A plant-hire firm serves small tunnelling contractors. Their crews drill blast and anchor holes by hand, or wait for a large rig. They stand in the dust beside turning steel. The firm wants a hydraulic tunnel drilling robot that hangs on the 13 t excavators it already owns. It must drill into face, walls and roof, add its own rods and collect its dust dry, with the operator standing clear. A stop command must end all motion and leave the drill string held. Crews must be able to change worn parts on site with hand tools. Between hires the robot must roll about the workshop.

The firm will pay up to €190,000 each. The maker is a plate and welding shop that buys its hydraulics. Its largest mill takes 2 m, and it has €30,000 for tooling.

| Need | Target or limit |
|---|---|
| Volume | 40 a year |
| Hole | 76 mm wide, 7.5 m deep with rods carried on board |
| Rods | T45: body 46 mm, socket 63 mm, length 3,050 mm, 35 kg |
| Drill string | up to 150 kg |
| Feed force | 20 kN |
| Aim | 360° about a level axis, and 90° out of that plane |
| Hollows in the rock at the hole | 100 mm |
| Size in the workshop | 7.5 m long, 2.5 m high |
| Mass on the excavator, with rods | 2,000 kg |
| Excavator's pins | two of 65 mm, 410 mm apart; 220 mm clear width for the arm |
| Excavator's supply | oil 170 l/min at 180 bar, air 7 bar, 24 V |
| Surroundings | −20 to 45 °C, water and rock grit |

The designer's answer:

## What one rod asks of the feed

Each rod adds 3,050 − 90 mm of thread = 2,960 mm of hole. The drill also needs 120 mm to enter a new rod and 320 mm to couple it to the string. The stroke is therefore 3,400 mm.

Two rods would give less than 6 m of hole. Three give 3 × 2,960 − 185 mm between the starter rod's tip and the rock = 8.7 m, so three go on board besides the starter.

The 20 kN thrust acts 290 mm above the foot that presses on the rock. The beam between them carries 5.8 kN m.

## A 3.4 m stroke within 7.5 m

| Choice | Options | Decision |
|---|---|---|
| Feed | Full-length cylinder | About 7.0 m between pins when out, 7.6 m with the nose: too long |
| | Chain and motor | 20 kN at an 82 mm radius needs 1.6 kN m, so a gearbox outside the beam |
| | **Half-stroke cylinder with ropes** | 1,700 mm of stroke; the cylinder fits inside a 5 m beam |
| Beam | Steel of the same section | About 365 kg, and its guides are too long for the mill |
| | **Aluminium extrusion** | About 125 kg, with the guide ribs formed in |
| Aim | Cylinders and links | Cannot turn through 360° |
| | **Slew drive, then a tilt cylinder** | Turns all round; its open middle takes the hoses |

The feed cylinder has a 63 mm bore. At 130 bar it pushes 3,117 mm² × 13 MPa = 40.5 kN. The ropes halve that to 20.3 kN and double the travel. The 10 mm ropes break at 98 kN, 4.9 times the feed force.

Unguided, the long cylinder would buckle at an estimated 32 kN. A bulkhead therefore surrounds its barrel next to the gland. The rod alone, pinned over the remaining 1,827 mm, holds π² × 210,000 × 126,000 / 1,827² = 78 kN.

## Force at each axis

| Axis | Needs | Has |
|---|---|---|
| Swivel | About 14 kN m (estimate) | 18 kN m; the worm locks itself |
| Tilt | 1,400 kg × 9.81 × 1.0 m ≈ 14 kN m (estimate) | 135.7 kN × 144 mm = 19.5 kN m at its shortest lever |
| Shift, feed upright | 20 kN thrust + about 12 kN weight | 2,258 mm² × 18 MPa = 40.6 kN |
| Feed | 20 kN; about 24 kN straight up | 20.3 kN before friction |
| Magazine | 2 rods × 343 N × 85 mm = 58 N m | 200 N m |

The swivel's and the tilt's needs are weight alone. In drilling, the 20 kN thrust can add 20 × 0.465 = 9.3 kN m at the swivel and 20 × 0.275 = 5.5 kN m at the tilt. Whether worm and tilt cylinder hold that must be worked out before release.

The drill pushes 179 mm above the ropes and tips the carriage on two pairs of slides, 255 mm apart. Straight up, each pair takes 24 kN × 179 / 255 = 17 kN. On 45° faces, at a friction of only 0.1, that costs 2 × 17 × 1.4 × 0.1 = 4.8 kN.

The 1,000 mm shift slides the whole beam and sets its foot on the rock. The hood slides separately by 300 mm, so it reaches 125 mm past the foot and into a hollow.

## Holding and changing rods

The rear clamp holds the string while the drill unscrews. Its 63 mm cylinder pushes 56 kN on a 95 mm lever, which gives 44 kN at jaws 120 mm below the pivot. Holding 20 kN along the rod then needs a friction of 20 / (2 × 44) = 0.23. Unscrewing at the drill's peak of 760 N m pulls 33 kN round the rod's 23 mm radius and needs 33 / (2 × 44) = 0.38, so the jaws carry serrated carbide; its grip is to be tested. Bolts lead this thrust into the beam by friction, and dowels keep the clamp on the drill line.

Two star wheels keep two rods, and the jaws of two swinging arms keep the third. The arms move 40° to the drill line. Sprung gates stop rods from falling out of the end cups.

## Dust below the roof line, hoses behind the drill

The collector's hopper hangs inside the mount. Standing on top, its 380 mm would raise the machine from about 2.2 m to 2.58 m, over the 2.5 m limit. About 30 l lie free below the cartridges. One rod's hole gives 13.4 l of solid rock, or some 22 l loose. One suction hose brings it from the hood; a canister under the saddle for a second hose would add 20 kg.

Twelve hoses and four cables pass through the slew drive as a loose bundle, which saves a many-way rotary union. The drill's six lines run round a travelling drum. It gives way by half of feed, shift and tilt slack: (3,400 + 1,000 + 600) / 2 = 2,500 mm, within the runner's 2,550 mm of travel. A 700 N spring reel keeps them taut.

## Plate for forty machines

At forty a year, cut plate needs no casting patterns, which serves both the price and the tooling budget.

| Pieces | Material | Process and its demand |
|---|---|---|
| Beam, slide holders | Aluminium 6061-T6 | Extruded and sawn; the beam's long openings are rows of drilled holes |
| Mount, fork, holder, clamps, arms | Steel S355 | Laser-cut and welded; main seats faced and main pins bored in line afterwards |
| Trolley | Steel S355 | Sawn box section, welded |
| Pins, foot, clamp jaws | 42CrMo4 | Turned or milled, heat treated |
| Sheaves; their axles | C45; 16MnCr5 | Turned; axles case hardened and ground |
| Wear strips, covers on the beam's roof | Stainless 304 | Laser-cut; strips bent to clip on |
| Slides | HDPE | Sawn profile; tough at −20 °C, runs without grease that holds grit |
| Wipers, shoes, runner bushes | Acetal | Cut or sawn |
| Rod gates | Wear steel 450 HB | Laser-cut |
| Dust hood | Rubber | Pressed in a mould |
| Hopper | Steel DC01 | Spun |

Rock drill, slew drive, cylinders, valves, fan motor, impeller and castors are bought.

## Assembly and repair

1. Weld and paint the frames.
2. Fit the mount on the bench with slew drive, fork and holder.
3. Bolt it to the trolley.
4. Build the feed: cylinder, ropes, clamps, hood, drill and rod changer.
5. Set the feed on the holder, then fit hose drum, hoop and dust collector.

The collector comes last because the mount overhangs the wheels. Covered hand holes reach the ropes' dead ends. The old rope draws the new one through, and a screwed terminal finishes it without a press. Each clamp jaw comes off with two bolts and two set screws.

## Verdict on the brief

| Target | Verdict |
|---|---|
| 40 a year | Suits cut plate; capacity to be tested |
| 76 mm hole, 7.5 m | Met on length: 8.7 m; drilling to be tested |
| T45 rods | Met: jaws centre 46 mm and open for the 63 mm socket |
| 150 kg string | Swivel sized for it: 18 kN m against about 14. The feed falls short straight up, as the next row shows; to be tested |
| 20 kN feed | Missed straight up, where drill and string take about 4 kN of the 20.3 kN. Level, friction in ropes and slides takes more than the 0.3 kN left. A higher relief setting is not enough: the supply's 180 bar gives 28 kN, 4 kN above the 24 kN needed, and the slides alone take about 5 kN. The feed cylinder needs a larger bore, friction to be tested; ropes, rod, beam and rear clamp need new sums |
| Aim | Partly met: 360° only up to 25° of tilt; beyond that, −60 to +30°. Question to the buyer: is there room to slew the excavator for the rest? Its arm cannot turn the mount that far, as the collector's hopper must stay upright |
| 100 mm hollows | Met: 125 mm |
| 7.5 × 2.5 m | Met: about 6.65 × 2.2 m |
| 2,000 kg | Missed: the budget was 2,010 kg with trolley; the pieces add up to about 2,340 kg, so some 2,170 kg hangs on the excavator. Hoses and oil come on top, so more than 170 kg must go from the plate in mount, holder and clamps, after new strength sums |
| Pins and supply | Pins met: 65 mm, 410 mm apart, 220 mm between the ears; oil, air and power to be tested |
| −20 to 45 °C, water, grit | To be tested |
| Own rods, dry dust, operator clear | Rod changer, collector and radio receiver are drawn; rod changes at every angle, escaping dust and the remote's range to be tested |
| Stop with string held | Two relays cut the valves, and check valves keep the clamps shut; in mid-hole the string hangs on the drill. The enclosed fan would run on by itself, so a brake valve holds its motor back with 150 bar: 4 cm³ × 15 MPa / 2π = 9.5 N m. That stops the impeller's 0.017 kg m² from 6,000 rpm in 0.017 × 628 / 9.5 = 1.1 s. To be tested |
| Site repair | To be tested |
| Rolls in the workshop | Missed on an uneven floor: movement is limited on the trolley, but the worst castor carries an estimated 1,160 of 1,200 kg, and such a floor can overload it. Stronger castors must be sized for standing on three; rolling to be tested |
| €190,000 and €30,000 tooling | Not costed; cut plate and bought drives serve both. Parts, labour, extrusion dies and hood mould must be priced before release |

Two weak spots remain. The swivel limits live in the controller and are not hard stops. Position switches on swivel, tilt, shift and feed must open both stop relays past the limits, on the trolley too; a held key must bridge them for driving back. There is no break-out clamp, so percussion must loosen the threads; if it fails to in tests, such a clamp must be added.

The model below doesn't yet have these switches, the stronger castors, the lighter plate or the larger feed cylinder, and I won't release it before they and the aim are settled.

design.py (build123d, millimetres) builds the pieces and their assembly, and ends with product, the parts list, where each made piece names the folder of its shop programs. Its other words: bodies: what moves as one, the first standing still; joins: how the copies of a body hold; joints: a tree, each at 0 in the pose drawn; stops: copies that meet at the end of a range; loops: pins that close a linkage; couples: gears, screws, belts and cables; springs: their two ends; cables: drawn only; order: each copy with the way it comes from, and how far; show: about six seconds of the product at work; bends: pressed aside as the other moves; yearly: how many are made in a year; spec: the ratings, loads, sizes and flows of such a product; drives: what moves each axis; tools: tool points with their payload; unit: two parts of one bought reducer or screw; tolerances: datums, sizes and fits that matter, by piece. Part 1 of 8:

FILE: design.py
"""Tunnel drilling robot: a hydraulic rock drill feed with slew drive, rod changer and dust collector, on its shop trolley.

X runs across the beam toward the mount, Y along the beam away from the rock, Z up.
X = 0 is the beam's middle and Y = 0 its front face.
"""

from collections import namedtuple
from functools import cache
from math import asin, atan2, cos, degrees, dist, hypot, pi, radians, sin, sqrt, tan

from build123d import *


# ---------------------------------------------------------------- standard sizes
CLEAR = {3: 3.2, 4: 4.5, 6: 6.6, 8: 9, 10: 11, 12: 13.5, 16: 17.5, 22: 22.5, 30: 30.5, 36: 36.5}  # screw: clearance hole
PITCH = {3: 0.5, 4: 0.7, 6: 1, 8: 1.25, 10: 1.5, 12: 1.75, 14: 1.5, 16: 2, 22: 1.5, 30: 2, 36: 2}
HEXAGON = {6: (10, 4), 8: (13, 5.3), 10: (16, 6.4), 12: (18, 7.5), 16: (24, 10)}  # ISO 4017: across flats, head height
NUT_H = {8: 6.8, 12: 10.8, 16: 14.8}  # ISO 4032
LOCK_NUT, WELD_NUT = {22: (27, 8), 30: (41, 9), 36: (46, 9)}, {6: (11, 5), 8: (14, 6.5), 10: (17, 8)}  # ISO 8434-1 and DIN 929: across flats, height
WASHER_D, WASHER_BORE, WASHER_T = 16, 8.4, 1.6  # ISO 7089 M8, under heads that bear on acetal
CAP = {3: (5.5, 2.5), 4: (7, 3), 6: (10, 5), 8: (13, 6), 10: (16, 8), 12: (18, 10), 16: (24, 14)}  # ISO 4762: head, key
CIRCLIP = {16: (15.2, 1), 20: (19, 1.2), 25: (23.9, 1.2), 30: (28.6, 1.5), 40: (37.5, 1.75), 50: (47, 2), 60: (57, 2), 65: (62, 2.5)}  # DIN 471: groove, ring
PLAY, RUNNING_PLAY = 0.3, 0.06  # of a pin in the holes of welded lugs, and in a bush
RELIEF_W, RELIEF_DEPTH = 2, 0.3  # the undercut at a turned shoulder
END_PLAY = 0.5  # of a pin between its head and its circlip
LONG_PIN, SHIM_T, SHIM_D = 150, 2, {25: 35, 40: 50, 60: 75, 65: 85}  # a long pin spans a weldment, and shim rings to DIN 988 are chosen to suit
PIN_FLAT, PIN_STOP_GAP = 0.5, 0.3  # the flat on a ground pin's head lies so far outside its shank, and so far from the stop that keeps it from turning
SEAT_CUT = 3  # milled off a seat after welding
EDGE_BREAK, OPEN_HOLE = 0.3, 40  # of cut edges that a hand or a hose meets; a smaller hole is filled by its screw, pin or tube
SMALL_END_L, LARGE_END_L, SENSOR_PLUG_L = 55, 95, 42  # hose ends, and the M12 plug of a lead
EAR_THIN = 4  # the ears of small bought units
SIDES = (1, -1)
RIGHT, LEFT, BACK, FRONT, UP, DOWN = (1, 0, 0), (-1, 0, 0), (0, 1, 0), (0, -1, 0), (0, 0, 1), (0, 0, -1)


def polar(radius, angle, centre=(0, 0)):
    return centre[0] + radius * cos(radians(angle)), centre[1] + radius * sin(radians(angle))


def ring_of(radius, count, first=0):
    return [polar(radius, first + 360 * k / count) for k in range(count)]


def corners(x, y):
    return [(a * x, b * y) for b in SIDES for a in SIDES]


# ---------------------------------------------------------------- axes
BEAM_L, BEAM_Z = 5000, 965
DRILL_Z = 1245  # the drill line
SWIVEL_Y, SWIVEL_Z = 2800, 780
TILT_X, TILT_Y, TILT_Z = 275, 2445, 726  # at full tilt the beam and the carriage pass in front of the slew motor
TILT_RANGE = 90
SHIFT_OUT, SHIFT_BACK = 400, 600
FEED_STROKE = 3400
HOOD_STROKE = 300
BLOW = 40  # the piston's stroke
LEVER_SHUT, LEVER_OPEN = 4.5, 24  # these jaws centre the rod's body of 46 and open for its socket; each other size takes its own jaws
ARM_SWING, FINGER_SWING = 40, 90

# Oil cylinders as their maker lists them: two ports and any sensor's socket lie at these distances from the base pin, turned by "side" about the rod.
Ram = namedtuple("Ram", "bore rod tube stroke closed pin base_w rod_w neck reach ports side slot play", defaults=(0, 0.2))
TILT_RAM = Ram(110, 50, 127, 300, 572, 40, 45, 45, 58, 44, (95, 150, 122), 90, play=0)
SHIFT_RAM = Ram(70, 45, 82, SHIFT_OUT + SHIFT_BACK, 1225, 30, 35, 35, 34, 50, (80, 140, 110), 180)
FEED_RAM = Ram(63, 40, 75, FEED_STROKE // 2, 1925, 30, 100, 40, 34, 38, (1660, 1740, 1700), 270)
HOOD_RAM = Ram(50, 30, 60, HOOD_STROKE, 650, 25, 30, 30, 30, 42, (85, 500, 55), 45)
CLAMP_RAM = Ram(63, 35, 75, 100, 249, 20, 43, 43, 40, 28, (67, 182, 124), 90)
SWING_RAM = Ram(40, 25, 50, 160, 364, 20, 76, 43, 24, 50, (50, 230, 80), 0)
GRIP_RAM = Ram(32, 20, 42, 60, 195, 16, 43, 34, 20, 45, (40, 110, 75), 0, 21)
PORT_RISE, PORT_D, PORT_DEPTH = 12, (14, 14, 12), 12  # a port's boss above the barrel; M14 x 1.5, and M12 x 1 for the sensor

# ---------------------------------------------------------------- trolley
# It carries the robot in the shop only; at work the robot hangs on the carrier's pins.
# While the trolley switch sees its flag, or has no signal, the controller keeps the swivel between 0 and 10 degrees, the tilt to 15 and shift + feed / 4 to 500:
# the holder then stays over its post, and the weight behind the front wheels.
CASTOR_H, WHEEL_D, WHEEL_W, CASTOR_TRAIL, CASTOR_PLATE_T = 235, 200, 70, 55, 8
CASTOR_HOLES = corners(40, 52.5)
CASTOR_PAD_T = 15
RAIL_W, RAIL_H, RAIL_WALL = 80, 100, 4
TROLLEY_TOP = CASTOR_H + CASTOR_PAD_T + RAIL_H
TROLLEY_X, TROLLEY_Y = (-340, 820), (2400, 4400)  # middles of the rails
CASTORS = [(x, y) for y in (TROLLEY_Y[0] + 45, TROLLEY_Y[1] - 45) for x in TROLLEY_X]
CROSS_Y, CROSS_WALL = (3070, 3490), 5  # each outrigger lies in line with a cross rail, and both are as deep as the side rail between them
OUTER_X, OUTER_Y = 1310, (2850, 3590)
POST_X, POST_Y, POST_CAP_T = 10, 2560, 10
BRACE_Y, BRACE_W, BRACE_LEAN = 2475, 60, 40

# ---------------------------------------------------------------- mount
MOUNT_X, MOUNT_Y, MOUNT_Z = (645, 1550), (2890, 3590), (405, 1070)
SLEW_WALL_T, BACK_WALL_T, FLOOR_T, WALL_T, COVER_T = 25, 12, 6, 5, 3
INNER_X = (MOUNT_X[0] + SLEW_WALL_T, MOUNT_X[1] - WALL_T)
INNER_Y = (MOUNT_Y[0] + WALL_T, MOUNT_Y[1] - BACK_WALL_T)
FLOOR_Z, DECK_Z = MOUNT_Z[0] + FLOOR_T, MOUNT_Z[1] - WALL_T
BAR_X, BAR_W, BAR_T = (700, 1440), 60, 20  # bars in the corners lead the stools' and the ears' load into the plates
BAR_Y = (INNER_Y[0] + BAR_W / 2, INNER_Y[1] - BAR_W / 2)
STOOLS = [(x, y) for y in BAR_Y for x in (TROLLEY_X[1], OUTER_X)]  # the mount stands on these
SWITCH_AT, SWITCH_D, SWITCH_L, SWITCH_GAP = (TROLLEY_X[1], 3440), 18, 60, 4
SKID_X, SKID_H = (930, 1505), 40
HATCH_AT, HATCH_W, HATCH_H = (3290, 740), 460, 500  # Y, Z
HATCH_SCREWS = [(y, z) for y in (-HATCH_W / 2 - 15, HATCH_W / 2 + 15) for z in (-220, 0, 220)]
EAR_X, EAR_GAP, EAR_T = 1100, 220, 20  # pin-on bracket of a 13 t excavator
CARRIER_PIN_D, CARRIER_PIN_Y, CARRIER_PIN_Z = 65, 110, (535, 945)
EAR_BOSS_D, EAR_BOSS_T, EAR_GUSSET_W, EAR_GUSSET_L, EAR_GUSSET_T = 130, 25, 200, 130, 12  # the gussets lie level with the bars inside
EAR_Z = (MOUNT_Z[0] + 15, MOUNT_Z[1] - 15)
EAR_CLAMP_HOLES = [(40, y) for y in (30, 315, 605)]  # they hold the plate down while it is bored
PORTAL_W, PORTAL_Y, PORTAL_H, PORTAL_CAP_T = 90, (3000, 3330), 415, 4
PORTAL_X, PORTAL_Z = INNER_X[0] + PORTAL_W / 2, MOUNT_Z[1] + PORTAL_H - PORTAL_W / 2
SLEEVE_Z, SLEEVE_D, SLEEVE_L = 700, 132, 190
GUSSET_Z, SLEW_GUSSET_T = (490, 1060), 10
RIM_W, RIM_T, SILL_X, LEDGE_X, CORNER_X, CORNER_H = 25, 8, 900, 1200, (1440, 1520), 120  # the rim round the valve wall, and its gusset
STUD_D, STUD_L, ELBOW_RISE, ELBOW_REACH = 22, 34, 26, 70  # M22 x 1.5 bulkhead thread, ISO 8434-1
HOSE_NUT_L, LIVE_SWIVEL_D, LIVE_SWIVEL_L = 16, 27, 16  # the ball race in which a hose turns
ELBOWS = [(1490, 520, 178), (1490, 580, 178), (1290, 585, 165), (1490, 640, 178), (1490, 760, 180), (1490, 700, 178),
          (1230, 665, 190), (1295, 735, 195), (1385, 975, 230), (1420, 895, 185), (1275, 490, 170)]  # X, Z and the way that the hose leaves
TAPS = [(1335, 850, 215), (1385, 672, 185)]  # ball valves, likewise
GAUGE_AT, GAUGE_R, GAUGE_H, TAP_H = (1487, 850), 38, 72, 46
SIDE_ELBOW_AT = (2960, 870)  # Y, Z
# No hose of the carrier fits another's place: pressure has a nipple, return a socket, leak oil a small socket and air a claw.
COUPLINGS = [(760, 560), (760, 660), (760, 760), (760, 860)]  # in that order: X, Z
OIL_STUD_D, AIR_STUD_D = 36, 30  # M36 x 2 and M30 x 2, ISO 8434-1
COUPLING_STUDS = (OIL_STUD_D, OIL_STUD_D, STUD_D, AIR_STUD_D)
TEE_IN, TEE_L, TEE_BRANCH, TEE_BOSS, TEE_THREAD_L = 12, 90, 45, 30, 14
SOCKET_AT = (1440, 600)
AIR_UNIT_AT, AIR_UNIT_HOLES, AIR_UNIT_OUT, AIR_UNIT_HALF = (1065, 1115), [(-48, 0), (48, 0)], 60, 185
BRAKE_VALVE_AT, BRAKE_VALVE_HOLES, BRAKE_VALVE_T = (1105, 765), [(-55, 0), (55, 0)], 45
MAIN_VALVE_AT = (1055, 3110)
FLUSH_AT, FLUSH_HOLES, FLUSH_HALF, FLUSH_RISE, FLUSH_H = (1070, 3440), [(-22, 0), (22, 0)], 55, 30, 125
MAIN_BANK = ("tilt", "shift", "rotation", "feed bank", "swivel", "percussion", "fan", "unloader")  # its sections
FEED_BANK = ("hood", "front clamp", "rear clamp", "front arm", "front arm jaw", "feed", "rear arm jaw", "rear arm", "magazine")
SECTION_W, VALVE_END, VALVE_H, COIL_H, VALVE_PORT_X = 45, 20, 90, 50, 46
VALVE_HOLES = {bank: corners(60, len(bank) * SECTION_W / 2 + 2.5) for bank in (MAIN_BANK, FEED_BANK)}
BOX_AT, BOX_W, BOX_L, BOX_H, BOX_HOLES = (1380, 3190), 140, 180, 60, corners(40, 50)
BOARD_W, BOARD_L, BOARD_T, BOARD_Z, BOARD_HOLES = 100, 120, 1.6, 14, corners(44, 54)
PLUG_Y, PLUG_PITCH = 46, 5.08
Plug = namedtuple("Plug", "x side poles gland_x")  # a plug of the board by its pin 1, and the gland that faces it
BOARD_PLUGS = {"controller": Plug(-35, 1, 6, -30), "stop button": Plug(0, 1, 4, 0), "supply": Plug(27, 1, 2, 30), "pulse valve": Plug(-35, -1, 2, -39),
               "flushing valve": Plug(-18, -1, 2, -13), "feed bank": Plug(8, -1, 2, 13), "main bank": Plug(27, -1, 2, 39)}
LID_HOLES, GLAND_Z = corners(61, 81), 35
GLAND_SEATS = [((plug.gland_x, plug.side * BOX_L / 2, GLAND_Z), plug.side) for plug in BOARD_PLUGS.values()]
CONTROLLER_AT, CONTROLLER_HOLES, CONTROLLER_H = (1380, 3420), [(-45, 0), (45, 0)], 60
RADIO_AT, RADIO_HOLES = (760, 3490), [(-35, 0), (35, 0)]
STOP_AT = (1480, 3530)
DECK_PORTS = [(830, 3010), (1310, 2990), (875, 3485)]  # grommets for hoses and cables
GROMMET_D, WALL_PORT = 50, (960, 520)

# ---------------------------------------------------------------- dust collector
DRUM_AT, DRUM_R, DRUM_T, DRUM_TOP = (1070, 3270), 220, 3, 1800
DRUM_FLOOR_T, DRUM_SCREWS = 6, ring_of(237, 6)
DRUM_Z = MOUNT_Z[1] + DRUM_FLOOR_T
DRUM_RING_T, LID_T, LID_SCREWS = 8, 6, ring_of(201, 6)
TUBE_PLATE_Z, TUBE_PLATE_T = 1685, 8
FILTER_RING_R, FILTER_D, FILTER_L, FILTER_RIM = 118, 100, 540, 6
FILTERS = ring_of(FILTER_RING_R, 6)
KEEPER_Z = TUBE_PLATE_Z + TUBE_PLATE_T + FILTER_RIM
KEEPER_R, KEEPER_MOUTH = 178, 72  # it presses every cartridge onto its gasket
SPOUT_D, SPOUT_WALL, SPOUT_Z, SPOUT_L = 76, 3, 1560, 70  # the inlet, for suction hose of 76
BAFFLE_Y, BAFFLE_T, BAFFLE_Z = 164, 6, 1200  # it takes the chips' blow and turns them down, past the cartridges
HOPPER_R, HOPPER_H, HOPPER_T, HOPPER_FOOT_R = 163, 380, 2, 64  # 30 l lie under the cartridges, and one rod makes 22
CHUTE_D, CHUTE_Z, DUMP_WALL, DUMP_L = 114, 355, 3, 110  # suction holds the rubber valve shut, and it empties when the fan stops
SUCTION_D, CUFF_D, CUFF_ON, CUFF_L, CUFF_BAND_W = 86, 94, 40, 100, 12
BLOW_Z, BLOW_D, BLOW_L, BLOW_OUT, PULSE_DROP = 1740, 34, 120, 100, 70
BLOW_RING_D, BLOW_RING_WALL, BLOW_RING_BEND, BLOW_RING_LEG, NOZZLE_D = 20, 2, 50, 25, 6  # an open hexagon, one side over each cartridge
PANEL_W, PANEL_T, PANEL_Z, PANEL_FRONT = 410, 4, 1480, 232
PANEL_X, PANEL_ROOT = (PANEL_W - PANEL_T) / 2, -sqrt(DRUM_R**2 - (PANEL_W / 2 - PANEL_T) ** 2)
PANEL_PATH = [(-PANEL_X, PANEL_ROOT), (-PANEL_X, PANEL_T / 2 - PANEL_FRONT), (PANEL_X, PANEL_T / 2 - PANEL_FRONT), (PANEL_X, PANEL_ROOT)]
PANEL_SLOT_X, PANEL_SLOT_Z, PANEL_LUG_W, PANEL_LUG_T, PANEL_WASHER = 150, 1640, 36, 25, (40, 17, 6)  # DIN 7349
PANEL_SCREW_Z = [PANEL_SLOT_Z - s * 28 for s in SIDES]
GIRTH_Z, GIRTH_W, STRAP_W, DRUM_STRAPS, DRUM_RIBS = 1395, 15, 12, (-64, -104), (-35, -145)  # the drum's band, two straps, the first over its seam, and two ribs
REGULATOR_AT, REGULATOR_HOLES = (75, 1610), [(-22, 0), (22, 0)]  # X from the drum's middle, Z
REGULATOR_OUT, REGULATOR_DROP, REGULATOR_HALF = 32, 45, 75
PILOT_AT, PILOT_HOLES, PILOT_X, PILOT_OUT, PILOT_HALF = (-95, 1525), [(-55, 0), (55, 0)], (-30, 0, 30), 22, 75
NECK_R, NECK_H, FAN_R, FAN_RIM_R, FAN_H, FAN_FLOOR_T, FAN_TOP_T = 172, 62, 280, 268, 60, 6, 8
NECK_Z = DRUM_TOP + LID_T
FAN_Z = NECK_Z + NECK_H + FAN_FLOOR_T
FAN_EYE_D, MOTOR_PLATE_R, MOTOR_PLATE_T, MOTOR_PLATE_SCREWS = 132, 188, 10, ring_of(174, 6, 30)  # the impeller goes in from above, on its motor
FAN_TOP = FAN_Z + FAN_H + FAN_TOP_T + MOTOR_PLATE_T
FAN_SLOTS, FAN_SLOT_W, FAN_SLOT_H = range(-51, 52, 3), 8, 44  # the outlet, in degrees from the back
DRIVER_HOLE_D, DRIVER_TUBE_D = 24, 30  # over the lid's screws
FAN_LUG_L, FAN_LUG_HOLE = 40, 16
FAN_SCREWS, FAN_FLANGE_T, FAN_SHAFT_D, FAN_SHAFT_L = [(-53, 0), (53, 0)], 10, 20, 50  # SAE A two-bolt flange
FAN_MOTOR_H, FAN_PORTS, HUB_TOP, IMPELLER_R = 105, (-24, 24), 14, 158
CASE_DRAIN_D, CASE_DRAIN_H = 18, 10  # the boss of a motor's leak-oil port
VESSEL_AT, VESSEL_R, VESSEL_L, VESSEL_Z, VESSEL_HOLES, VESSEL_PORTS = (1400, 3250), 88, 420, 1275, corners(35, 110), (-100, 20)

# ---------------------------------------------------------------- slew drive and tilt fork
SLEW_R, SLEW_T, SLEW_BORE_R, RACE_R, WORM_WHEEL_R, WORM_R, WORM_X = 338, 176, 150, 200, 318, 38, -95
WORM_Z = WORM_WHEEL_R + WORM_R + 0.2
WORM_L, SLEW_MOTOR_L, SLEW_MOTOR_W, SLEW_RATIO = 330, 180, 108, 90
MOTOR_PORTS, MOTOR_DRAIN, ENCODER_L = [(25 - SLEW_MOTOR_L, -70, s * 24) for s in SIDES], (-SLEW_MOTOR_L / 2, 0, SLEW_MOTOR_W / 2), 70
SLEW_SCREWS = ring_of(262, 20, 9)
FORK_SCREWS = [p for p in ring_of(245, 16) if not -190 < p[1] < -140]  # none where the lower plate is welded
FORK_DISC_R, FORK_T, FORK_GAP, FORK_R = 280, 25, 180.5, 90
FORK_FACE = MOUNT_X[0] + 2 * SEAT_CUT - SLEW_T - FORK_T
FORK_TOP = TILT_Z + FORK_GAP / 2 + FORK_T
WALL_SEAT, DISC_SEAT = (SLEW_BORE_R - 0.1, SLEW_R + 2), (RACE_R, FORK_DISC_R + 2)  # inner and outer radius of the slew drive's seats
FORK_CLAMP_HOLES = [(70, 50), (140, 480)]  # they hold the plate down while it is bored
DISC_CLAMP_HOLES, WALL_CLAMP_HOLES = ring_of(178, 6), ring_of(115, 4, 45) + [(700, z) for z in (-300, 200)]  # likewise, while their seats are milled
GUSSET_Y, GUSSET_T, GUSSET_L, GUSSET_H = 2660, 15, 170, 120
FORK_ROOT = (-230, 185)  # where the plates meet the disc, from the swivel's axis
TILT_PIN_D, TILT_BUSH_D, TILT_FLANGE_T = 60, 70, 4
GREASE_X, GREASE_Z, GREASE_D = 15, (-42, -185), 7  # one way from each end of the pin to the middle of its bush
CRANK = polar(210, 60)  # the tilt cylinder's rod pin, from the tilt pin
TILT_ROD_AT = (TILT_X + CRANK[0], TILT_Y + CRANK[1], TILT_Z)
TILT_BASE_AT = (205, 3173, TILT_Z)
TILT_EYE_GAP, TILT_LUG_T = TILT_RAM.rod_w + 3, 20

# ---------------------------------------------------------------- beam holder
HOLDER_Y, HOLDER_W, HOLDER_T, HOLDER_Z, SLIDE_PLATE_T = (2365, 3620), 260, 8, 610, 20
HOLDER_L = HOLDER_Y[1] - HOLDER_Y[0]
HOLDER_WEB_T, HOLDER_WEBS = 12, (2527, TILT_BASE_AT[1] - 65, TILT_BASE_AT[1] + 65, HOLDER_Y[1])  # behind the knuckle, at both ends of the tilt lugs, and at the end
KNUCKLE_R, KNUCKLE_H, KNUCKLE_T, BAND_T = 74, 168, 25, 6
SHIFT_Y, SHIFT_Z, SHIFT_GAP = 2700, 790, SHIFT_RAM.rod_w + 1
SHIFT_LUG_Y, SHIFT_LUG_T = SHIFT_Y + SHIFT_RAM.closed + SHIFT_OUT, 15
SHIFT_CHEEK_T, SHIFT_ACCESS_D = 20, 60  # the cheeks stand close to the cylinder's eye, from bottom to top; its pin goes in through the sides
HOLDER_TOP_T, HOLDER_SEAT_X = 25, 76  # the slide holders stand on two milled strips
HOLDER_WINDOWS = ((2915, 330), (3410, 280))  # middle and length, in top and bottom
HOLDER_CLAMP_HOLES = [(s * 45, y) for y in (2440, 3160, 3585) for s in SIDES]  # they hold the top down while it is milled
HOOP_Y, HOOP_X, HOOP_TOP, HOOP_D, HOOP_WALL, HOOP_BEND = 3230, (345, -560), 1620, 30, 2.5, 75
HOOP_ARM_W, HOOP_ARM_H, HOOP_ARM_Z, HOOP_ARM_PAST = 50, 30, 790, 40
HOOP_BRACE = (110, 140)  # its two edges, from the hoop's far corner

# ---------------------------------------------------------------- beam and feed
APEX_X, APEX_Z = 88, 80  # of the four guide ribs
RIB_TIP, RIB_TIP_R, APEX_R = (60, 108), 6, 2
SIDE_X, ROOF_Z, ROOM_X, ROOM_Z, GROOVE_X, GROOVE_Z = 70, 86, 53, 74, 62, 20  # inside
STRIP_T, STRIP_L = 1, BEAM_L / 2 - 0.5
END_SCREWS, END_SCREW_DEPTH = corners(66, 76), 32
NOSE_T, NOSE_BOSS_H, TAIL_T = 25, 20, 15
FOOT_Z, FOOT_L, FOOT_D, FOOT_THREAD = -10, 150, 76, 30
PEEP_Y = 36
AXLE_D, AXLE_Y, AXLE_Z = 50, (188, 4880), 18
AXLE_NECK_D, KEEPER_T, KEEPER_SCREWS = 40, 5, [(s * 25, -30) for s in SIDES]  # axle holders as in DIN 15058
ROPE_D, END_SHEAVE_R, BLOCK_SHEAVE_R, SHEAVE_W, SHEAVE_RIM_W = 10, 82, 64, 38, 22
BEARING_D, BEARING_W, BEARING_RACE_D, AXLE_SEAT_D = 80, 40, 63, AXLE_D - 0.02  # rope sheave bearing SL04 5010 PP
SHEAVE_SLOT = [26 * k for k in range(-3, 4)]  # drilled in a row, as no mill takes the beam
ROOF_COVER_W, ROOF_COVER_T, SHEAVE_COVER_L, HAND_COVER_L = 116, 1, 236, 300  # they keep the grit out
DRAIN_D, DRAIN_Y = 25, (320, 1750, 4700)
TERMINAL_D, TERMINAL_L, SWAGE_L, SWAGE_D, TAKE_UP = 16, 100, 85, 18, 38
ROPE_Z, DEAD_END_Z = BEAM_Z + AXLE_Z + END_SHEAVE_R + 1, 59  # the nuts turn clear of the beam's roof, above and below it
FEED_Y = 430
BLOCK_Y = FEED_Y + FEED_RAM.closed
BLOCK_AXLES, BLOCK_END, BLOCK_GAP, BLOCK_T, SHOE_SCREWS = (108, 256), 355, BEARING_W + 1, 12, (48, 182, 310)
BLOCK_W = BLOCK_GAP + 2 * BLOCK_T
SHOE_PLAY, BULKHEAD_PLAY = 0.8, 1.5  # an extrusion's hollow strays by about 1
SHOE_T, SHOE_SEAT, SHOE_SINK_D = GROOVE_X - SHOE_PLAY - BLOCK_W / 2, 17, 18
BULKHEAD_Y, BULKHEAD_T = (2228, 4560), 25
# A rope is changed in place: its dead end is undone and lifted out by the hand hole over it, and cut off; the old rope draws the bare end of the new one
# round the sheaves, and that gets a swageless terminal.
HAND_HOLE, HAND_HOLE_Y = [(s * 15, 35 * k) for s in SIDES for k in range(-3, 4)], [y + s * 85 for y, s in zip(BULKHEAD_Y, SIDES)]
CONE_D, CONE_FLATS = 26, 22  # the swageless terminal's body
WALL_SCREW_Z = 30  # where the side walls are thick
SHOULDER_Z, SHOULDER_D, SHOULDER_L, SHOULDER_THREAD_L = 36, 16, 25, 18  # ISO 7379: the shoulders carry the bulkheads, and seat in them
SHOULDER_SEAT = SIDE_X + END_PLAY - SHOULDER_L
FEED_BUSH_D, FEED_FLANGE_D, FEED_FLANGE_T, UNION_NECK = 48, 58, 3, 30  # the feed cylinder's unions have their hexagons outside the beam
DOWEL_D, DOWEL_L, PAD_DOWELS = 20, 40, [(0, s * 92) for s in SIDES]  # ISO 8734: they carry the thrust
PAD_T, PAD_SCREWS = 25, corners(35, 75) + corners(35, 108)
PAD_Z = BEAM_Z - ROOF_Z - PAD_T
SENSOR_Y, SENSOR_HOLES, SENSOR_L, SENSOR_T = 1880, [(-35, 0), (35, 0)], 54, 30

# Slide holders: u points outward from a rib's apex.
SLIDE_L, SLIDE_H, SLIDE_U, SLIDE_T, WIPER_T = 220, 56, (-9, 44), 6, 6
SLIDE_V = (STRIP_T + 0.25) * sqrt(2)  # the slide's inner corner: 0.25 of play on each face
SLIDE_SEAT = SLIDE_V + SLIDE_T * sqrt(2)
SLIDE_SCREW_U, SLIDE_SCREW_Y, SLIDE_SINK, SLIDE_SINK_D, WIPER_SCREW_AT = 26, (-70, 70), 17, 26, (26, 0)
SLIDE_SCREW_X = APEX_X + SLIDE_SCREW_U
UPPER_SEAT, LOWER_SEAT = BEAM_Z + APEX_Z + SLIDE_H / 2, BEAM_Z - APEX_Z - SLIDE_H / 2
UNDER_Z = LOWER_SEAT - SLIDE_PLATE_T
HOLDER_H = LOWER_SEAT + SEAT_CUT - HOLDER_TOP_T - HOLDER_Z
HOLDER_SLIDES, SADDLE_SLIDES, CARRIAGE_SLIDES = (2540, 3500), (490, 1215), (4570, 4825)

# ---------------------------------------------------------------- carriage and rock drill
CARRIAGE_Y, CARRIAGE_W, CARRIAGE_TOP = (4450, 5180), 268, UPPER_SEAT + SLIDE_PLATE_T
ANCHOR_Y, ANCHOR_L, ANCHOR_T, ANCHOR_W, ANCHOR_FOOT, NOTCH_END = 4560, 180, 25, 90, BEAM_Z + ROOF_Z + 3, 4860
DRILL_Y, DRILL_L, SHANK_OUT = 4470, 1025, 100
DRILL_SCREWS, DRILL_FOOT_T = [(s * 96, y) for y in (4830, 4975, 5140) for s in SIDES], 27
DRILL_DOWELS = [(0, 4920), (0, 5110)]
GEAR_Y, GEAR_W, GEAR_D, GEAR_ANGLE = 250, 50, (108, 44, 72), 27  # chuck driver, idler, drive gear
IDLER_AT = polar((GEAR_D[0] + GEAR_D[1]) / 2 + 0.5, GEAR_ANGLE)
PINION_AT = polar((GEAR_D[0] + GEAR_D[2]) / 2 + GEAR_D[1] + 1, GEAR_ANGLE)
ACCUMULATORS, TIE_BOLTS = (575, 720, 865), corners(60, 90)
ACCUMULATOR_Z, DRILL_MOTOR_L = 102, 190
PORT_BLOCK_W, PERCUSSION_PORTS = 90, [(415, 130), (385, 130)]  # y, z on the block's near side
BUFFER_D, BUFFER_L, BUFFER_X = 30, 50, (70, 114)

# ---------------------------------------------------------------- hose drum
# The drill's hoses run from a clamp on the fork through a guide on the hoop, round a travelling drum and forward to a clamp on the carriage.
# A spring reel draws the drum rearward and keeps them taut: it gives way by half of the feed, of the shift and of the 600 that the tilt takes.
# Between guide and carriage they are strapped into one flat band.
DRILL_HOSES, HOSE_GAP = (28, 28, 10, 28, 20, 20), 1  # from the beam outward: percussion twice, oil mist, air, rotation twice
HOSE_ROW_W = sum(DRILL_HOSES) + HOSE_GAP * (len(DRILL_HOSES) - 1)
HOSE_ROW = [sum(DRILL_HOSES[:k]) + HOSE_GAP * k + (d - HOSE_ROW_W) / 2 for k, d in enumerate(DRILL_HOSES)]
SPOOL_X, SPOOL_Y, SPOOL_Z, SPOOL_BACK, SPOOL_OUT = 240, 5860, 1210, 230, 2320  # the drum's middle, and its travel each way; it stays behind the carriage at full tilt
SPOOL_R, SPOOL_T, SPOOL_W, SPOOL_CHEEK_R, SPOOL_CHEEK_T = 150, 2, 142, 180, 3
SPOOL_HUB_L, SPOOL_WINDOWS, SPOOL_WINDOW_D = SPOOL_W + 2 * SPOOL_CHEEK_T, ring_of(95, 6), 70
TRACK_X, TRACK_W, TRACK_H, TRACK_WALL = 120, 40, 60, 3  # it lies between the slide holders of carriage and holder
RUNNER_W, RUNNER_H, RUNNER_Y, RUNNER_BUSH_L = 60, 80, (-50, 190), 20
RUNNER_BUSH_Y = (RUNNER_Y[0] + RUNNER_BUSH_L / 2, RUNNER_Y[1] - RUNNER_BUSH_L / 2)
RUNNER_POST_X, RUNNER_POST_T, RUNNER_BOSS_D, RUNNER_BOSS_L = TRACK_X + RUNNER_W / 2, 10, 45, 40
TRACK_Y = (SPOOL_Y - SPOOL_OUT + RUNNER_Y[0], SPOOL_Y + SPOOL_BACK + RUNNER_Y[1])  # its brackets are the runner's stops
TRACK_BRACKET_T, TRACK_PLUG_T, TRACK_SCREWS = 12, 15, [(0, s * 14) for s in SIDES]
TRACK_FOOT_L, TRACK_FOOT_SCREWS = 115, [(y, s * WALL_SCREW_Z) for y in (-95, -40) for s in SIDES]
TRACK_ROOT_X = SIDE_X + 12  # the face of the foot, and of the tail boom
REEL_AT, REEL_R, REEL_W, REEL_RISE, REEL_HOLES, REEL_SHELF_T = (96, SPOOL_Y + 485), 130, 128, 145, corners(40, 32), 10
REEL_Z = BEAM_Z + RAIL_W / 2 + REEL_SHELF_T
REEL_ROPE_D, ROPE_EYE_Y, ROPE_EYE_L, ROPE_EYE_T = 6, -20, 65, 10
REEL_MOUTH = (RUNNER_POST_X - ROPE_EYE_T / 2 - REEL_AT[0], -REEL_R - 15, REEL_RISE)
GUIDE_BAR_D, GUIDE_BEND_R, GUIDE_AT = 16, 33, (190, 1055)  # the guide's bar, and the middle line and centre of its bend
HOSE_CLAMP_W, HOSE_CLAMP_L, HOSE_CLAMP_H, HOSE_CLAMP_RISE, HOSE_CLAMP_HOLES = 156, 40, 48, 28, [(-55, 0), (55, 0)]
HOSE_SEAT_T, HOSE_SEAT_W, HOSE_SEAT_Y, HOSE_POST_W = 10, 70, 5040, 100
HOSE_SEAT_Z = SPOOL_Z + SPOOL_R + max(DRILL_HOSES) / 2 - HOSE_CLAMP_RISE
FORK_SHELF_AT, FORK_SHELF_TURN = (381, 2810, 942), 70  # the clamp hangs under it, and points between the hoses' two extreme ways

# ---------------------------------------------------------------- drill rods: T45, male at the front, female at the rear
ROD_D, ROD_L, ROD_Y, SOCKET_D, SOCKET_L, THREAD_D, THREAD_L = 46, 3050, 1290, 63, 110, 45, 90
STARTER_Y, STARTER_L, TAPER_L = 10, 1050, 15  # the bit is screwed on at the rock face

# ---------------------------------------------------------------- saddle and hood
SADDLE_Y, SADDLE_W, SADDLE_TOP_T, CLAMP_BASE_T = (200, 622), 280, 15, 12
CLAMP_Z = UPPER_SEAT + SADDLE_TOP_T + CLAMP_BASE_T
SKIRT_Y, SKIRT_T, SKIRT_BEND, SKIRT_X, SKIRT_BOTTOM = (352, 622), 8, 20, 151, 828
SKIRT_PATH = [(SKIRT_X + SKIRT_T / 2, SKIRT_BOTTOM - BEAM_Z), (SKIRT_X + SKIRT_T / 2, 0), (114, UPPER_SEAT - BEAM_Z - 1.5)]
SKIRT_SCREWS, RIB_Y, RIB_T = (388, 468, 545), (430, 582), 10
SLED_Y = (360, 1335)
# A ledge on each skirt is bolted up against the sled, and takes the pitching of hood and clamp in tension
SKIRT_LEDGE_W, SKIRT_LEDGE_T, LEDGE_SCREW_X, LEDGE_SCREW_Y = 55, 12, 135, (410, 440, 575, 605)
LEDGE_SCREWS = [(s * LEDGE_SCREW_X, y) for s in SIDES for y in LEDGE_SCREW_Y]
BASE_SCREWS, COLLAR_SCREWS = [(s * 122, y) for y in (228, 600) for s in SIDES], [(s * 122, y) for y in (285, 345) for s in SIDES]
HOOD_R, HOOD_L, HOOD_NECK_R, HOOD_BAND_Y, HOOD_BAND_W = 170, 195, 115, 165, 22
COLLAR_R, COLLAR_T, COLLAR_Y, FLANGE_T, COLLAR_FOOT_Y, COLLAR_FOOT_T = 100, 4, (140, 372), 12, 262, 10
SEAL_T, SEAL_SCREWS = 6, ring_of(62, 4, 45)
SEAL_D, SEAL_LIPS, SEAL_SLIT_W, SEAL_SLIT_R = ROD_D - 1, 8, 1, 44  # its lips lie on the rod, and bend aside for a socket
STUB_Y, STUB_X = 280, (84, 180)
HANGER_Y, HANGER_T = (640, 940), 15
HANGER_SCREWS = [(s * 16, y) for y in (670, 790, 910) for s in SIDES]
HOOD_RAM_X, HOOD_RAM_Z, HOOD_RAM_Y, HOOD_LUG_T, HOOD_GAP = 90, 778, 1340, 10, HOOD_RAM.rod_w + 1
HOOD_PAD_Y, HOOD_SHELF_T = 1398, 20

# ---------------------------------------------------------------- clamps
CLAMP_Y = (520, 905)
FACE_Y, FACE_T, FRAME_TOP = -130, 10, 150  # the front plate, from a clamp's middle and the drill line
CHEEK_T, BOSS_L, BOSS_D, BUSH_D, BUSH_L, PIVOT_D = 12, 76, 38, 28, 25, 25
CHEEK_GAP = BOSS_L + 1
LEVER_X, LEVER_Z, LEVER_T, LEVER_GAP, LEVER_HALF, LEVER_FOOT, LEVER_EAR = 155, 120, 10, 44, 35, -235, (11, 95)
LEVER_W, WEB_T = LEVER_GAP + 2 * LEVER_T, 12
LEVER_NECK_Z, LEVER_NECK_R, CHEEK_ROOT_R = 84, 40, 50  # wide blends under the ears of lever and cheek
LINK_CRANK, LINK_T, LINK_PIN_D = 38, 20, 16  # the cross link keeps the jaws centred
LINK_SLANT = degrees(asin(LINK_CRANK / LEVER_X))
LINK_AT = polar(LINK_CRANK, 90 + LINK_SLANT)
LINK_L = 2 * hypot(LEVER_X + LINK_AT[0], LINK_AT[1])
SPACER_L = (LEVER_GAP - LINK_T) / 2 - 0.25
JAW_BITE = 0.03  # into the rod
GUIDE_D, GUIDE_WRAP, GUIDE_LIP = ROD_D + 2, 38, 10  # the front jaws shut to a bush; more wrap above the middle would catch the rod as they open
GRIPPER_D, GRIPPER_L, GRIPPER_PROUD, GRIPPER_ALONG, GRIPPER_Z = 12, 10, 1.5, 15, 11  # carbide buttons in the vee
JAW_T, JAW_SCREW_Z, JAW_SCREW_DEPTH, SET_SCREW_AT, STOP_SCREW_Z = LEVER_GAP - 1, 28, 22, (-12, -LEVER_Z), -218
CHEEK_X, TIE_T, TIE_H, STOP_GAP = 100, 10, 62, 17.5
GUARD_W, GUARD_T, GUARD_BEND, GUARD_TAB, GUARD_SCREWS = 470, 4, 16, 95, [(-70, 130), (70, 130)]
GUARD_PATH = [(FACE_Y - 2, 108), (FACE_Y - 2, 252), (-50, 327), (CHEEK_GAP / 2 + CHEEK_T + 2, 327), (CHEEK_GAP / 2 + CHEEK_T + 2, 108)]
# The rear clamp takes the whole feed force. Six bolts a side hold it by friction on bare faces, and two dowels a side, reamed with the beam, keep it on the drill line.
# Shims are chosen to fill what the welded fork leaves
PACKER_T, PACKER_H, LEG_SHIM_T = 25, 86, 1
LEG_X, LEG_T, LEG_H, LEG_Y, LEG_TOE, SHELF_T, SHELF_END = SIDE_X + PACKER_T + LEG_SHIM_T, 12, 94, (700, 965), 645, 20, 990
LEG_SCREWS = [(y, s * WALL_SCREW_Z) for y in (670, 875, 935) for s in SIDES]
LEG_DOWELS, LEG_DOWEL_L = [(680, 0), (905, 0)], 45  # ISO 8735, pressed in with retaining compound
STAY_L = -FACE_Y - FACE_T - CHEEK_GAP / 2 - CHEEK_T  # from a clamp's front plate to its front cheek
COLUMN_W, COLUMN_L, COLUMN_Z, COLUMN_SEAM_Z = 50, 150, (925, 1415), 990
BUFFERS = [(BUFFER_X[0], SHELF_END, CLAMP_Z - SHELF_T / 2, BACK), (BUFFER_X[1], BEAM_L, BEAM_Z + APEX_Z - 2, FRONT)]

# ---------------------------------------------------------------- rod changer: u points the way an arm swings, v along it
ARM_X, ARM_Z, ARM_Y = -320, 980, (1880, 4170)
ARM_L = hypot(ARM_X, DRILL_Z - ARM_Z)
ARM_ANGLE = degrees(atan2(DRILL_Z - ARM_Z, -ARM_X)) + ARM_SWING - 90
STORE_AT = polar(ARM_L, ARM_ANGLE + 90, (ARM_X, ARM_Z))
FINGER_TAIL_ANGLE = 41  # the grip cylinder has stroke left when the jaw presses on a worn rod
SWING_EYE, SWING_BASE, GRIP_BASE, FINGER_AT, FINGER_TAIL = (-45, 280), (-320, 110), (55, 110), (42, 335), polar(40, FINGER_TAIL_ANGLE)
SEAT_SCREWS = [(-38, 364), (-10, 364)]
ARM_BACK, ARM_STOP_V, STOP_PAD_W, STOP_PAD_T = 80, 115, 26, 20  # a screw in the bracket stops the arm on the drill line
STOP_BLOCK_U, STOP_BLOCK_W, STOP_BLOCK_T = 108, 44, 25
BRACKET_T, FOOT_PLATE_T, FOOT_SCREWS = 8, 12, corners(65, WALL_SCREW_Z)
BRACKET_X = -SIDE_X - FOOT_PLATE_T
SLOT_R, SLOTS, STAR_T, STAR_Y = 85, 6, 10, (1990, 4085)
SHAFT_AT, SHAFT_D, SHAFT_WALL, SHAFT_Y = polar(SLOT_R, ARM_ANGLE + 180, STORE_AT), 50, 10, (1300, 4338)
STORED = [polar(SLOT_R, ARM_ANGLE + 360 * k / SLOTS, SHAFT_AT) for k in (1, 2)]
CUP_Y, CUP_T, CUP_WALL, CUP_L, CUP_GAP, CUP_PLAY = (1280, 4350), 10, 4, 60, 48, 2.5
ROD_END_R = (THREAD_D / 2, SOCKET_D / 2)  # in the front and in the rear cup
CUP_R = [SLOT_R + r + CUP_PLAY + CUP_WALL for r in ROD_END_R]
CUP_RIB_X, CUP_RIB_T, CUP_RIB_W, CUP_RIB_H = 36, 8, 70, 320  # with the beam upright the rods stand on one cup
# A sprung gate shuts each cup's gap, and the arms push the rod over its nose both ways. Places are u, v from the rear cup's middle
GATE_T, GATE_PIVOT, GATE_SWING, GATE_PLAY = 12, (-90, -115), 6, 1.5
GATE_FLANK, GATE_FLANK_L, GATE_RAMP, GATE_RAMP_L = 40, 15, 25, 58  # the nose's inner and outer slope
GATE_BOSS_D, GATE_BOSS_L = 36, LEVER_W - CUP_T - GATE_T
SPRING_AT, SPRING_D, SPRING_WIRE, SPRING_COILS, SPRING_FREE, SPRING_L = (80, -150), 36, 5, 8, 100, 78  # 590 N: two gates hold 1.8 times a rod's weight
TONGUE_W, TONGUE_L, SPRING_SEAT_T = 22, 12, 10
JOURNAL_D, JOURNAL_BUSH_D, CROSS_BOLT_Y, CROSS_HOLE_D, ACTUATOR_SCREWS = 20, 23, 4270, 8.1, ring_of(62, 4, 45)
JOURNAL_OUT, JOURNAL_FLOAT = 12, 3  # past the front cup, and from the cup to the circlip
BEARER_L, ACTUATOR_L = 310, 170
BEARER_Y = (CUP_Y[0] - CUP_T - RAIL_W / 2, CUP_Y[1] + CUP_T + RAIL_W / 2, 2370, 3000)  # two for the cups, two for the tray
TRAY_X, TRAY_Y, TRAY_W, TRAY_H, TRAY_T = -300, (2060, 3160), 240, 70, 3
TRAY_Z = BEAM_Z + RAIL_W / 2
TRAY_PATH = [(-TRAY_W / 2, TRAY_H), (-TRAY_W / 2, TRAY_T / 2), (TRAY_W / 2, TRAY_T / 2), (TRAY_W / 2, TRAY_H)]
FEED_VALVE_Y, HUB_AT, HUB_HOLES, HUB_H = 2700, (-70, 2220), [(0, -60), (0, 60)], 30
SUCTION_X, SUCTION_Z, HOSE_EYE_D, HOSE_EYE_T = -440, 875, 96, 6  # the suction hose slides in an eye on each of three bearers, and one under the holder


# ================================================================ drawing helpers
class Outline(BaseSketchObject):
    """A face through corners (x, y) or (x, y, radius)."""

    def __init__(self, *points, mode=Mode.ADD):
        face = Face(Wire.make_polygon([p[:2] for p in points]))
        for p in points:
            if len(p) > 2:
                face = face.fillet_2d(p[2], [face.vertices().sort_by_distance((*p[:2], 0))[0]])
        super().__init__(face if face.normal_at().Z > 0 else -face, mode=mode)


def mirrored(half):
    """The corners of an outline that is symmetric about its upright axis, from its right half."""
    return [*half, *[(-p[0], *p[1:]) for p in half[::-1] if p[0]]]


def fourfold(quarter):
    """The corners of an outline that is symmetric both ways, from its upper right quarter."""
    return mirrored([*quarter, *[(p[0], -p[1], *p[2:]) for p in quarter[::-1]]])


def bent(path, thickness, radii):
    """The corners of a bent sheet's section, from its middle line and the inside radius of its bends."""
    ways = [Vector(b[0] - a[0], b[1] - a[1]).normalized() for a, b in zip(path, path[1:])]
    radii = radii if isinstance(radii, tuple) else (radii,) * len(path)
    faces = {1: [], -1: []}
    for k, point in enumerate(path):
        before, after = ways[max(k - 1, 0)], ways[min(k, len(ways) - 1)]
        mitre = Vector(-before.Y - after.Y, before.X + after.X) / (1 + before.dot(after)) * thickness / 2
        for side, face in faces.items():
            corner = (point[0] + side * mitre.X, point[1] + side * mitre.Y)
            outside = side * before.cross(after).Z < 0
            face.append((*corner, radii[k - 1] + thickness * outside) if 0 < k < len(ways) else corner)
    return faces[1] + faces[-1][::-1]


def relief(r, way):
    """The corners of an undercut, from a shoulder at z = 0 along a seat of radius r."""
    return [(r - RELIEF_DEPTH, 0), (r - RELIEF_DEPTH, way * RELIEF_W), (r, way * RELIEF_W)]


def holes(d, points):
    with Locations(*points):
        Circle(d / 2, mode=Mode.SUBTRACT)


def window(width, height, radius, *points):
    with Locations(*points):
        RectangleRounded(width, height, radius, mode=Mode.SUBTRACT)


def span(x0, x1, y0, y1, radius=0):
    Outline(*[(*p, radius) if radius else p for p in ((x0, y0), (x1, y0), (x1, y1), (x0, y1))])


def moved(points, by):
    return [(x + by[0], y + by[1]) for x, y in points]

def boss(d, length, way, *starts, mode=Mode.ADD):
    with Locations(*[toward(p, way) for p in starts]):
        Cylinder(d / 2, length, align=(Align.CENTER, Align.CENTER, Align.MIN), mode=mode)


def bore(d, depth, way, *starts):
    boss(d, depth, way, *starts, mode=Mode.SUBTRACT)


def block(x0, x1, y0, y1, z0, z1, mode=Mode.ADD):
    with Locations(((x0 + x1) / 2, (y0 + y1) / 2, (z0 + z1) / 2)):
        Box(x1 - x0, y1 - y0, z1 - z0, mode=mode)


def break_edges(*thicknesses):
    """Chamfers the cut edges of a sheet on both its faces."""
    def across(edge):
        return any(abs(edge.length - t) < 0.01 for t in thicknesses)

    cut = [edge for face in faces() if any(map(across, face.edges())) for edge in face.edges()]
    chamfer([edge for edge in cut if not across(edge) and not (edge.is_closed and edge.length < pi * OPEN_HOLE)], EDGE_BREAK)


def toward(point, way, across=None):
    """A place whose z points that way."""
    return Plane(point, across or (BACK if abs(way[0]) > 0.9 else RIGHT), way).location


def lengthwise(x, y, z):
    """A plate that stands along the beam: its x is Y, its y is Z, and its thickness runs toward +X."""
    return toward((x, y, z), RIGHT)


def crosswise(x, y, z):
    """A plate that stands across the beam: its x is X, its y is Z, and its thickness runs toward -Y."""
    return toward((x, y, z), FRONT)


def between(base, tip, pin_axis):
    """A cylinder or link from pin to pin."""
    return toward(tuple(base), pin_axis, tuple(Vector(tip) - Vector(base)))


# ================================================================ families of pieces
def box_section(width, height, length, wall=RAIL_WALL):
    with BuildPart() as part:
        with BuildSketch():
            RectangleRounded(width, height, 2 * wall)
            RectangleRounded(width - 2 * wall, height - 2 * wall, wall, mode=Mode.SUBTRACT)
        extrude(amount=length)
    return part.part


def tube(d, wall, length, gap=0):
    """Sawn tube or a rolled shell; gap leaves it open by so many degrees about +x."""
    with BuildPart() as part:
        with BuildSketch(Plane.XZ.rotated((0, 0, gap / 2))):
            span(d / 2 - wall, d / 2, 0, length)
        revolve(axis=Axis.Z, revolution_arc=360 - gap)
    return part.part


def with_broken_ends(stock):
    """A tube or ring whose ends lie open is chamfered inside and out."""
    with BuildPart() as part:
        add(stock)
        chamfer(part.faces().filter_by(Plane.XY).edges(), EDGE_BREAK)
    return part.part


def shell_hole(d, radius, wall, z, angle):
    """What the laser takes out of a shell's blank so that a tube of d passes once it is rolled."""
    with BuildPart() as part:
        inside = sqrt((radius - wall) ** 2 - (d / 2) ** 2)
        for reach in (inside - 5, radius + 5):
            with BuildSketch(Plane((*polar(reach, angle), z), (*polar(1, angle + 90), 0), (*polar(1, angle), 0))):
                with Locations(Rot(0, 0, 90)):
                    Ellipse(d / 2 + 0.03, (d / 2 + 0.03) * reach / inside)
        loft()
    return part.part


def sleeve(d, inner, length, edge=0.5):
    with BuildPart() as part:
        boss(d, length, UP, (0, 0, 0))
        bore(inner, length, UP, (0, 0, 0))
        chamfer(part.edges().filter_by(GeomType.CIRCLE), edge)
    return part.part


def pin(d, grip, under=0.0):
    """A headed pin with its circlip's groove to DIN 471. The head's underside is z = 0."""
    groove, ring = CIRCLIP[d]
    head, r, seat, edge = 4 if d < 40 else 6, (d - under) / 2, -grip - END_PLAY - SHIM_T * (grip > LONG_PIN), 1 if d < 40 else 2
    end = seat - ring - 0.1 - 2.5 * edge
    with BuildPart() as part:
        with BuildSketch(Plane.XZ):
            Outline((0, head), (d / 2 + 3, head), (d / 2 + 4, head - 1), (d / 2 + 4, 0), *relief(r, -1), (r, seat), (groove / 2, seat),
                    (groove / 2, seat - ring - 0.1), (r, seat - ring - 0.1), (r, end + edge), (r - edge, end), (0, end))
        revolve(axis=Axis.Z)
    return part.part


def ground_pin(d, grip):
    """A hardened pin for holes that are bored in line, with a flat on its head."""
    with BuildPart() as part:
        add(pin(d, grip, RUNNING_PLAY))
        block(-d, d, -d, -d / 2 - PIN_FLAT, 0, d, Mode.SUBTRACT)
    return part.part


def plain_pin(d, length):
    with BuildPart() as part:
        boss(d, length, UP, (0, 0, 0))
        chamfer(part.edges().filter_by(GeomType.CIRCLE), 1)
    return part.part


def sheave(pitch_r):
    """Rope groove of 0.53 x the rope; the bearing is pressed into its bore."""
    groove, tip, rim, hub, seat = 0.53 * ROPE_D, pitch_r + 6, SHEAVE_RIM_W / 2, SHEAVE_W / 2, BEARING_D / 2 - 0.015
    with BuildPart() as part:
        with BuildSketch(Plane.XZ):
            half = [(seat, hub - 1), (seat + 1, hub), (50, hub), (54, rim), (tip - 1, rim), (tip, rim - 1)]
            Outline(*half, *[(r, -z) for r, z in half[::-1]])
            with Locations((pitch_r + groove - ROPE_D / 2 + 10, 0)):
                SlotCenterToCenter(20, 2 * groove, mode=Mode.SUBTRACT)
        revolve(axis=Axis.Z)
    return part.part


# ================================================================ trolley
@cache
def make_trolley_end_rail():
    return with_broken_ends(box_section(RAIL_W, RAIL_H, TROLLEY_X[1] - TROLLEY_X[0] + RAIL_W))


@cache
def make_trolley_side_rail():
    return box_section(RAIL_W, RAIL_H, TROLLEY_Y[1] - TROLLEY_Y[0] - RAIL_W)


@cache
def make_trolley_cross_rail():
    return with_broken_ends(box_section(RAIL_W, RAIL_H, TROLLEY_X[1] - TROLLEY_X[0] - RAIL_W, CROSS_WALL))


@cache
def make_trolley_outrigger():
    return with_broken_ends(box_section(RAIL_W, RAIL_H, OUTER_X - TROLLEY_X[1] - RAIL_W, CROSS_WALL))


def make_trolley_outer_rail():
    return with_broken_ends(box_section(RAIL_W, RAIL_H, OUTER_Y[1] - OUTER_Y[0]))


def make_trolley_post_rail():
    return box_section(RAIL_W, RAIL_W, CROSS_Y[0] - TROLLEY_Y[0] - RAIL_W)


def make_trolley_post():
    return box_section(RAIL_W, RAIL_W, HOLDER_Z - 1 - 2 * POST_CAP_T - TROLLEY_TOP)


def make_trolley_brace():
    length, level = (HOLDER_Z - 1 - TROLLEY_TOP) / cos(radians(BRACE_LEAN)), (-tan(radians(BRACE_LEAN)), 0, 1)
    with BuildPart() as part:
        with Locations((0, 0, -BRACE_W)):
            add(box_section(BRACE_W, BRACE_W, length + 2 * BRACE_W))
        split(bisect_by=Plane((0, 0, 0), z_dir=level), keep=Keep.TOP)
        split(bisect_by=Plane((0, 0, length), z_dir=level), keep=Keep.BOTTOM)
    return part.part


def make_trolley_post_cap():
    with BuildPart() as part:
        with BuildSketch():
            RectangleRounded(100, 100, 10)
        extrude(amount=POST_CAP_T)
    return part.part


@cache
def make_castor_pad():
    with BuildPart() as part:
        with BuildSketch():
            RectangleRounded(116, 146, 10)
            holes(10, CASTOR_HOLES)
        extrude(amount=CASTOR_PAD_T)
    return part.part


@cache
def make_trolley_stool():
    with BuildPart() as part:
        boss(50, MOUNT_Z[0] - TROLLEY_TOP, DOWN, (0, 0, 0))
        chamfer(part.edges().filter_by(GeomType.CIRCLE), 1)
        bore(16, 30, DOWN, (0, 0, 0))
    return part.part


def make_trolley_flag():
    """The trolley switch looks down on it."""
    with BuildPart() as part:
        boss(40, MOUNT_Z[0] - SWITCH_GAP - TROLLEY_TOP, UP, (0, 0, 0))
    return part.part


# ================================================================ mount
def slew_seat(inner, outer):
    return tube(2 * outer, outer - inner, SEAT_CUT)


def make_slew_wall():
    """The slew drive's seat leaves a pilot for its bore."""
    with BuildPart() as part:
        with BuildSketch():
            Circle(SLEW_R)
            span(MOUNT_Y[0] - SWIVEL_Y, MOUNT_Y[1] - SWIVEL_Y, MOUNT_Z[0] - SWIVEL_Z, MOUNT_Z[1] - SWIVEL_Z)
            holes(CLEAR[16], SLEW_SCREWS)
            holes(CLEAR[6], WALL_CLAMP_HOLES)
            holes(SLEEVE_D, [(0, SLEEVE_Z - SWIVEL_Z)])
        extrude(amount=SLEW_WALL_T)
        break_edges(SLEW_WALL_T)
        add(slew_seat(*WALL_SEAT), mode=Mode.SUBTRACT)
    return part.part


def make_mount_floor():
    with BuildPart() as part:
        with BuildSketch(), Locations((-INNER_X[0], -INNER_Y[0])):
            span(*INNER_X, *INNER_Y)
            holes(CLEAR[16], STOOLS)
            holes(CLEAR[10], moved([p[::-1] for p in VALVE_HOLES[MAIN_BANK]], MAIN_VALVE_AT))
            holes(CLEAR[6], moved(BOX_HOLES, BOX_AT) + moved(CONTROLLER_HOLES, CONTROLLER_AT) + moved(FLUSH_HOLES, FLUSH_AT))
            holes(SWITCH_D, [SWITCH_AT])
            holes(CHUTE_D + 6, [DRUM_AT])
            holes(20, [(720, 3360), (1250, 3260)])  # drains
        extrude(amount=FLOOR_T)
    return part.part


def make_mount_deck():
    with BuildPart() as part:
        with BuildSketch(), Locations((-INNER_X[0], -INNER_Y[0])):
            span(*INNER_X, *INNER_Y)
            holes(CLEAR[10], moved(DRUM_SCREWS, DRUM_AT))
            holes(CLEAR[8], moved(VESSEL_HOLES, VESSEL_AT))
            holes(CLEAR[6], moved(RADIO_HOLES, RADIO_AT))
            holes(GROMMET_D, DECK_PORTS)
            holes(22.3, [STOP_AT])  # panel hole of a 22 mm push button
            holes(340, [DRUM_AT])
        extrude(amount=WALL_T)
    return part.part
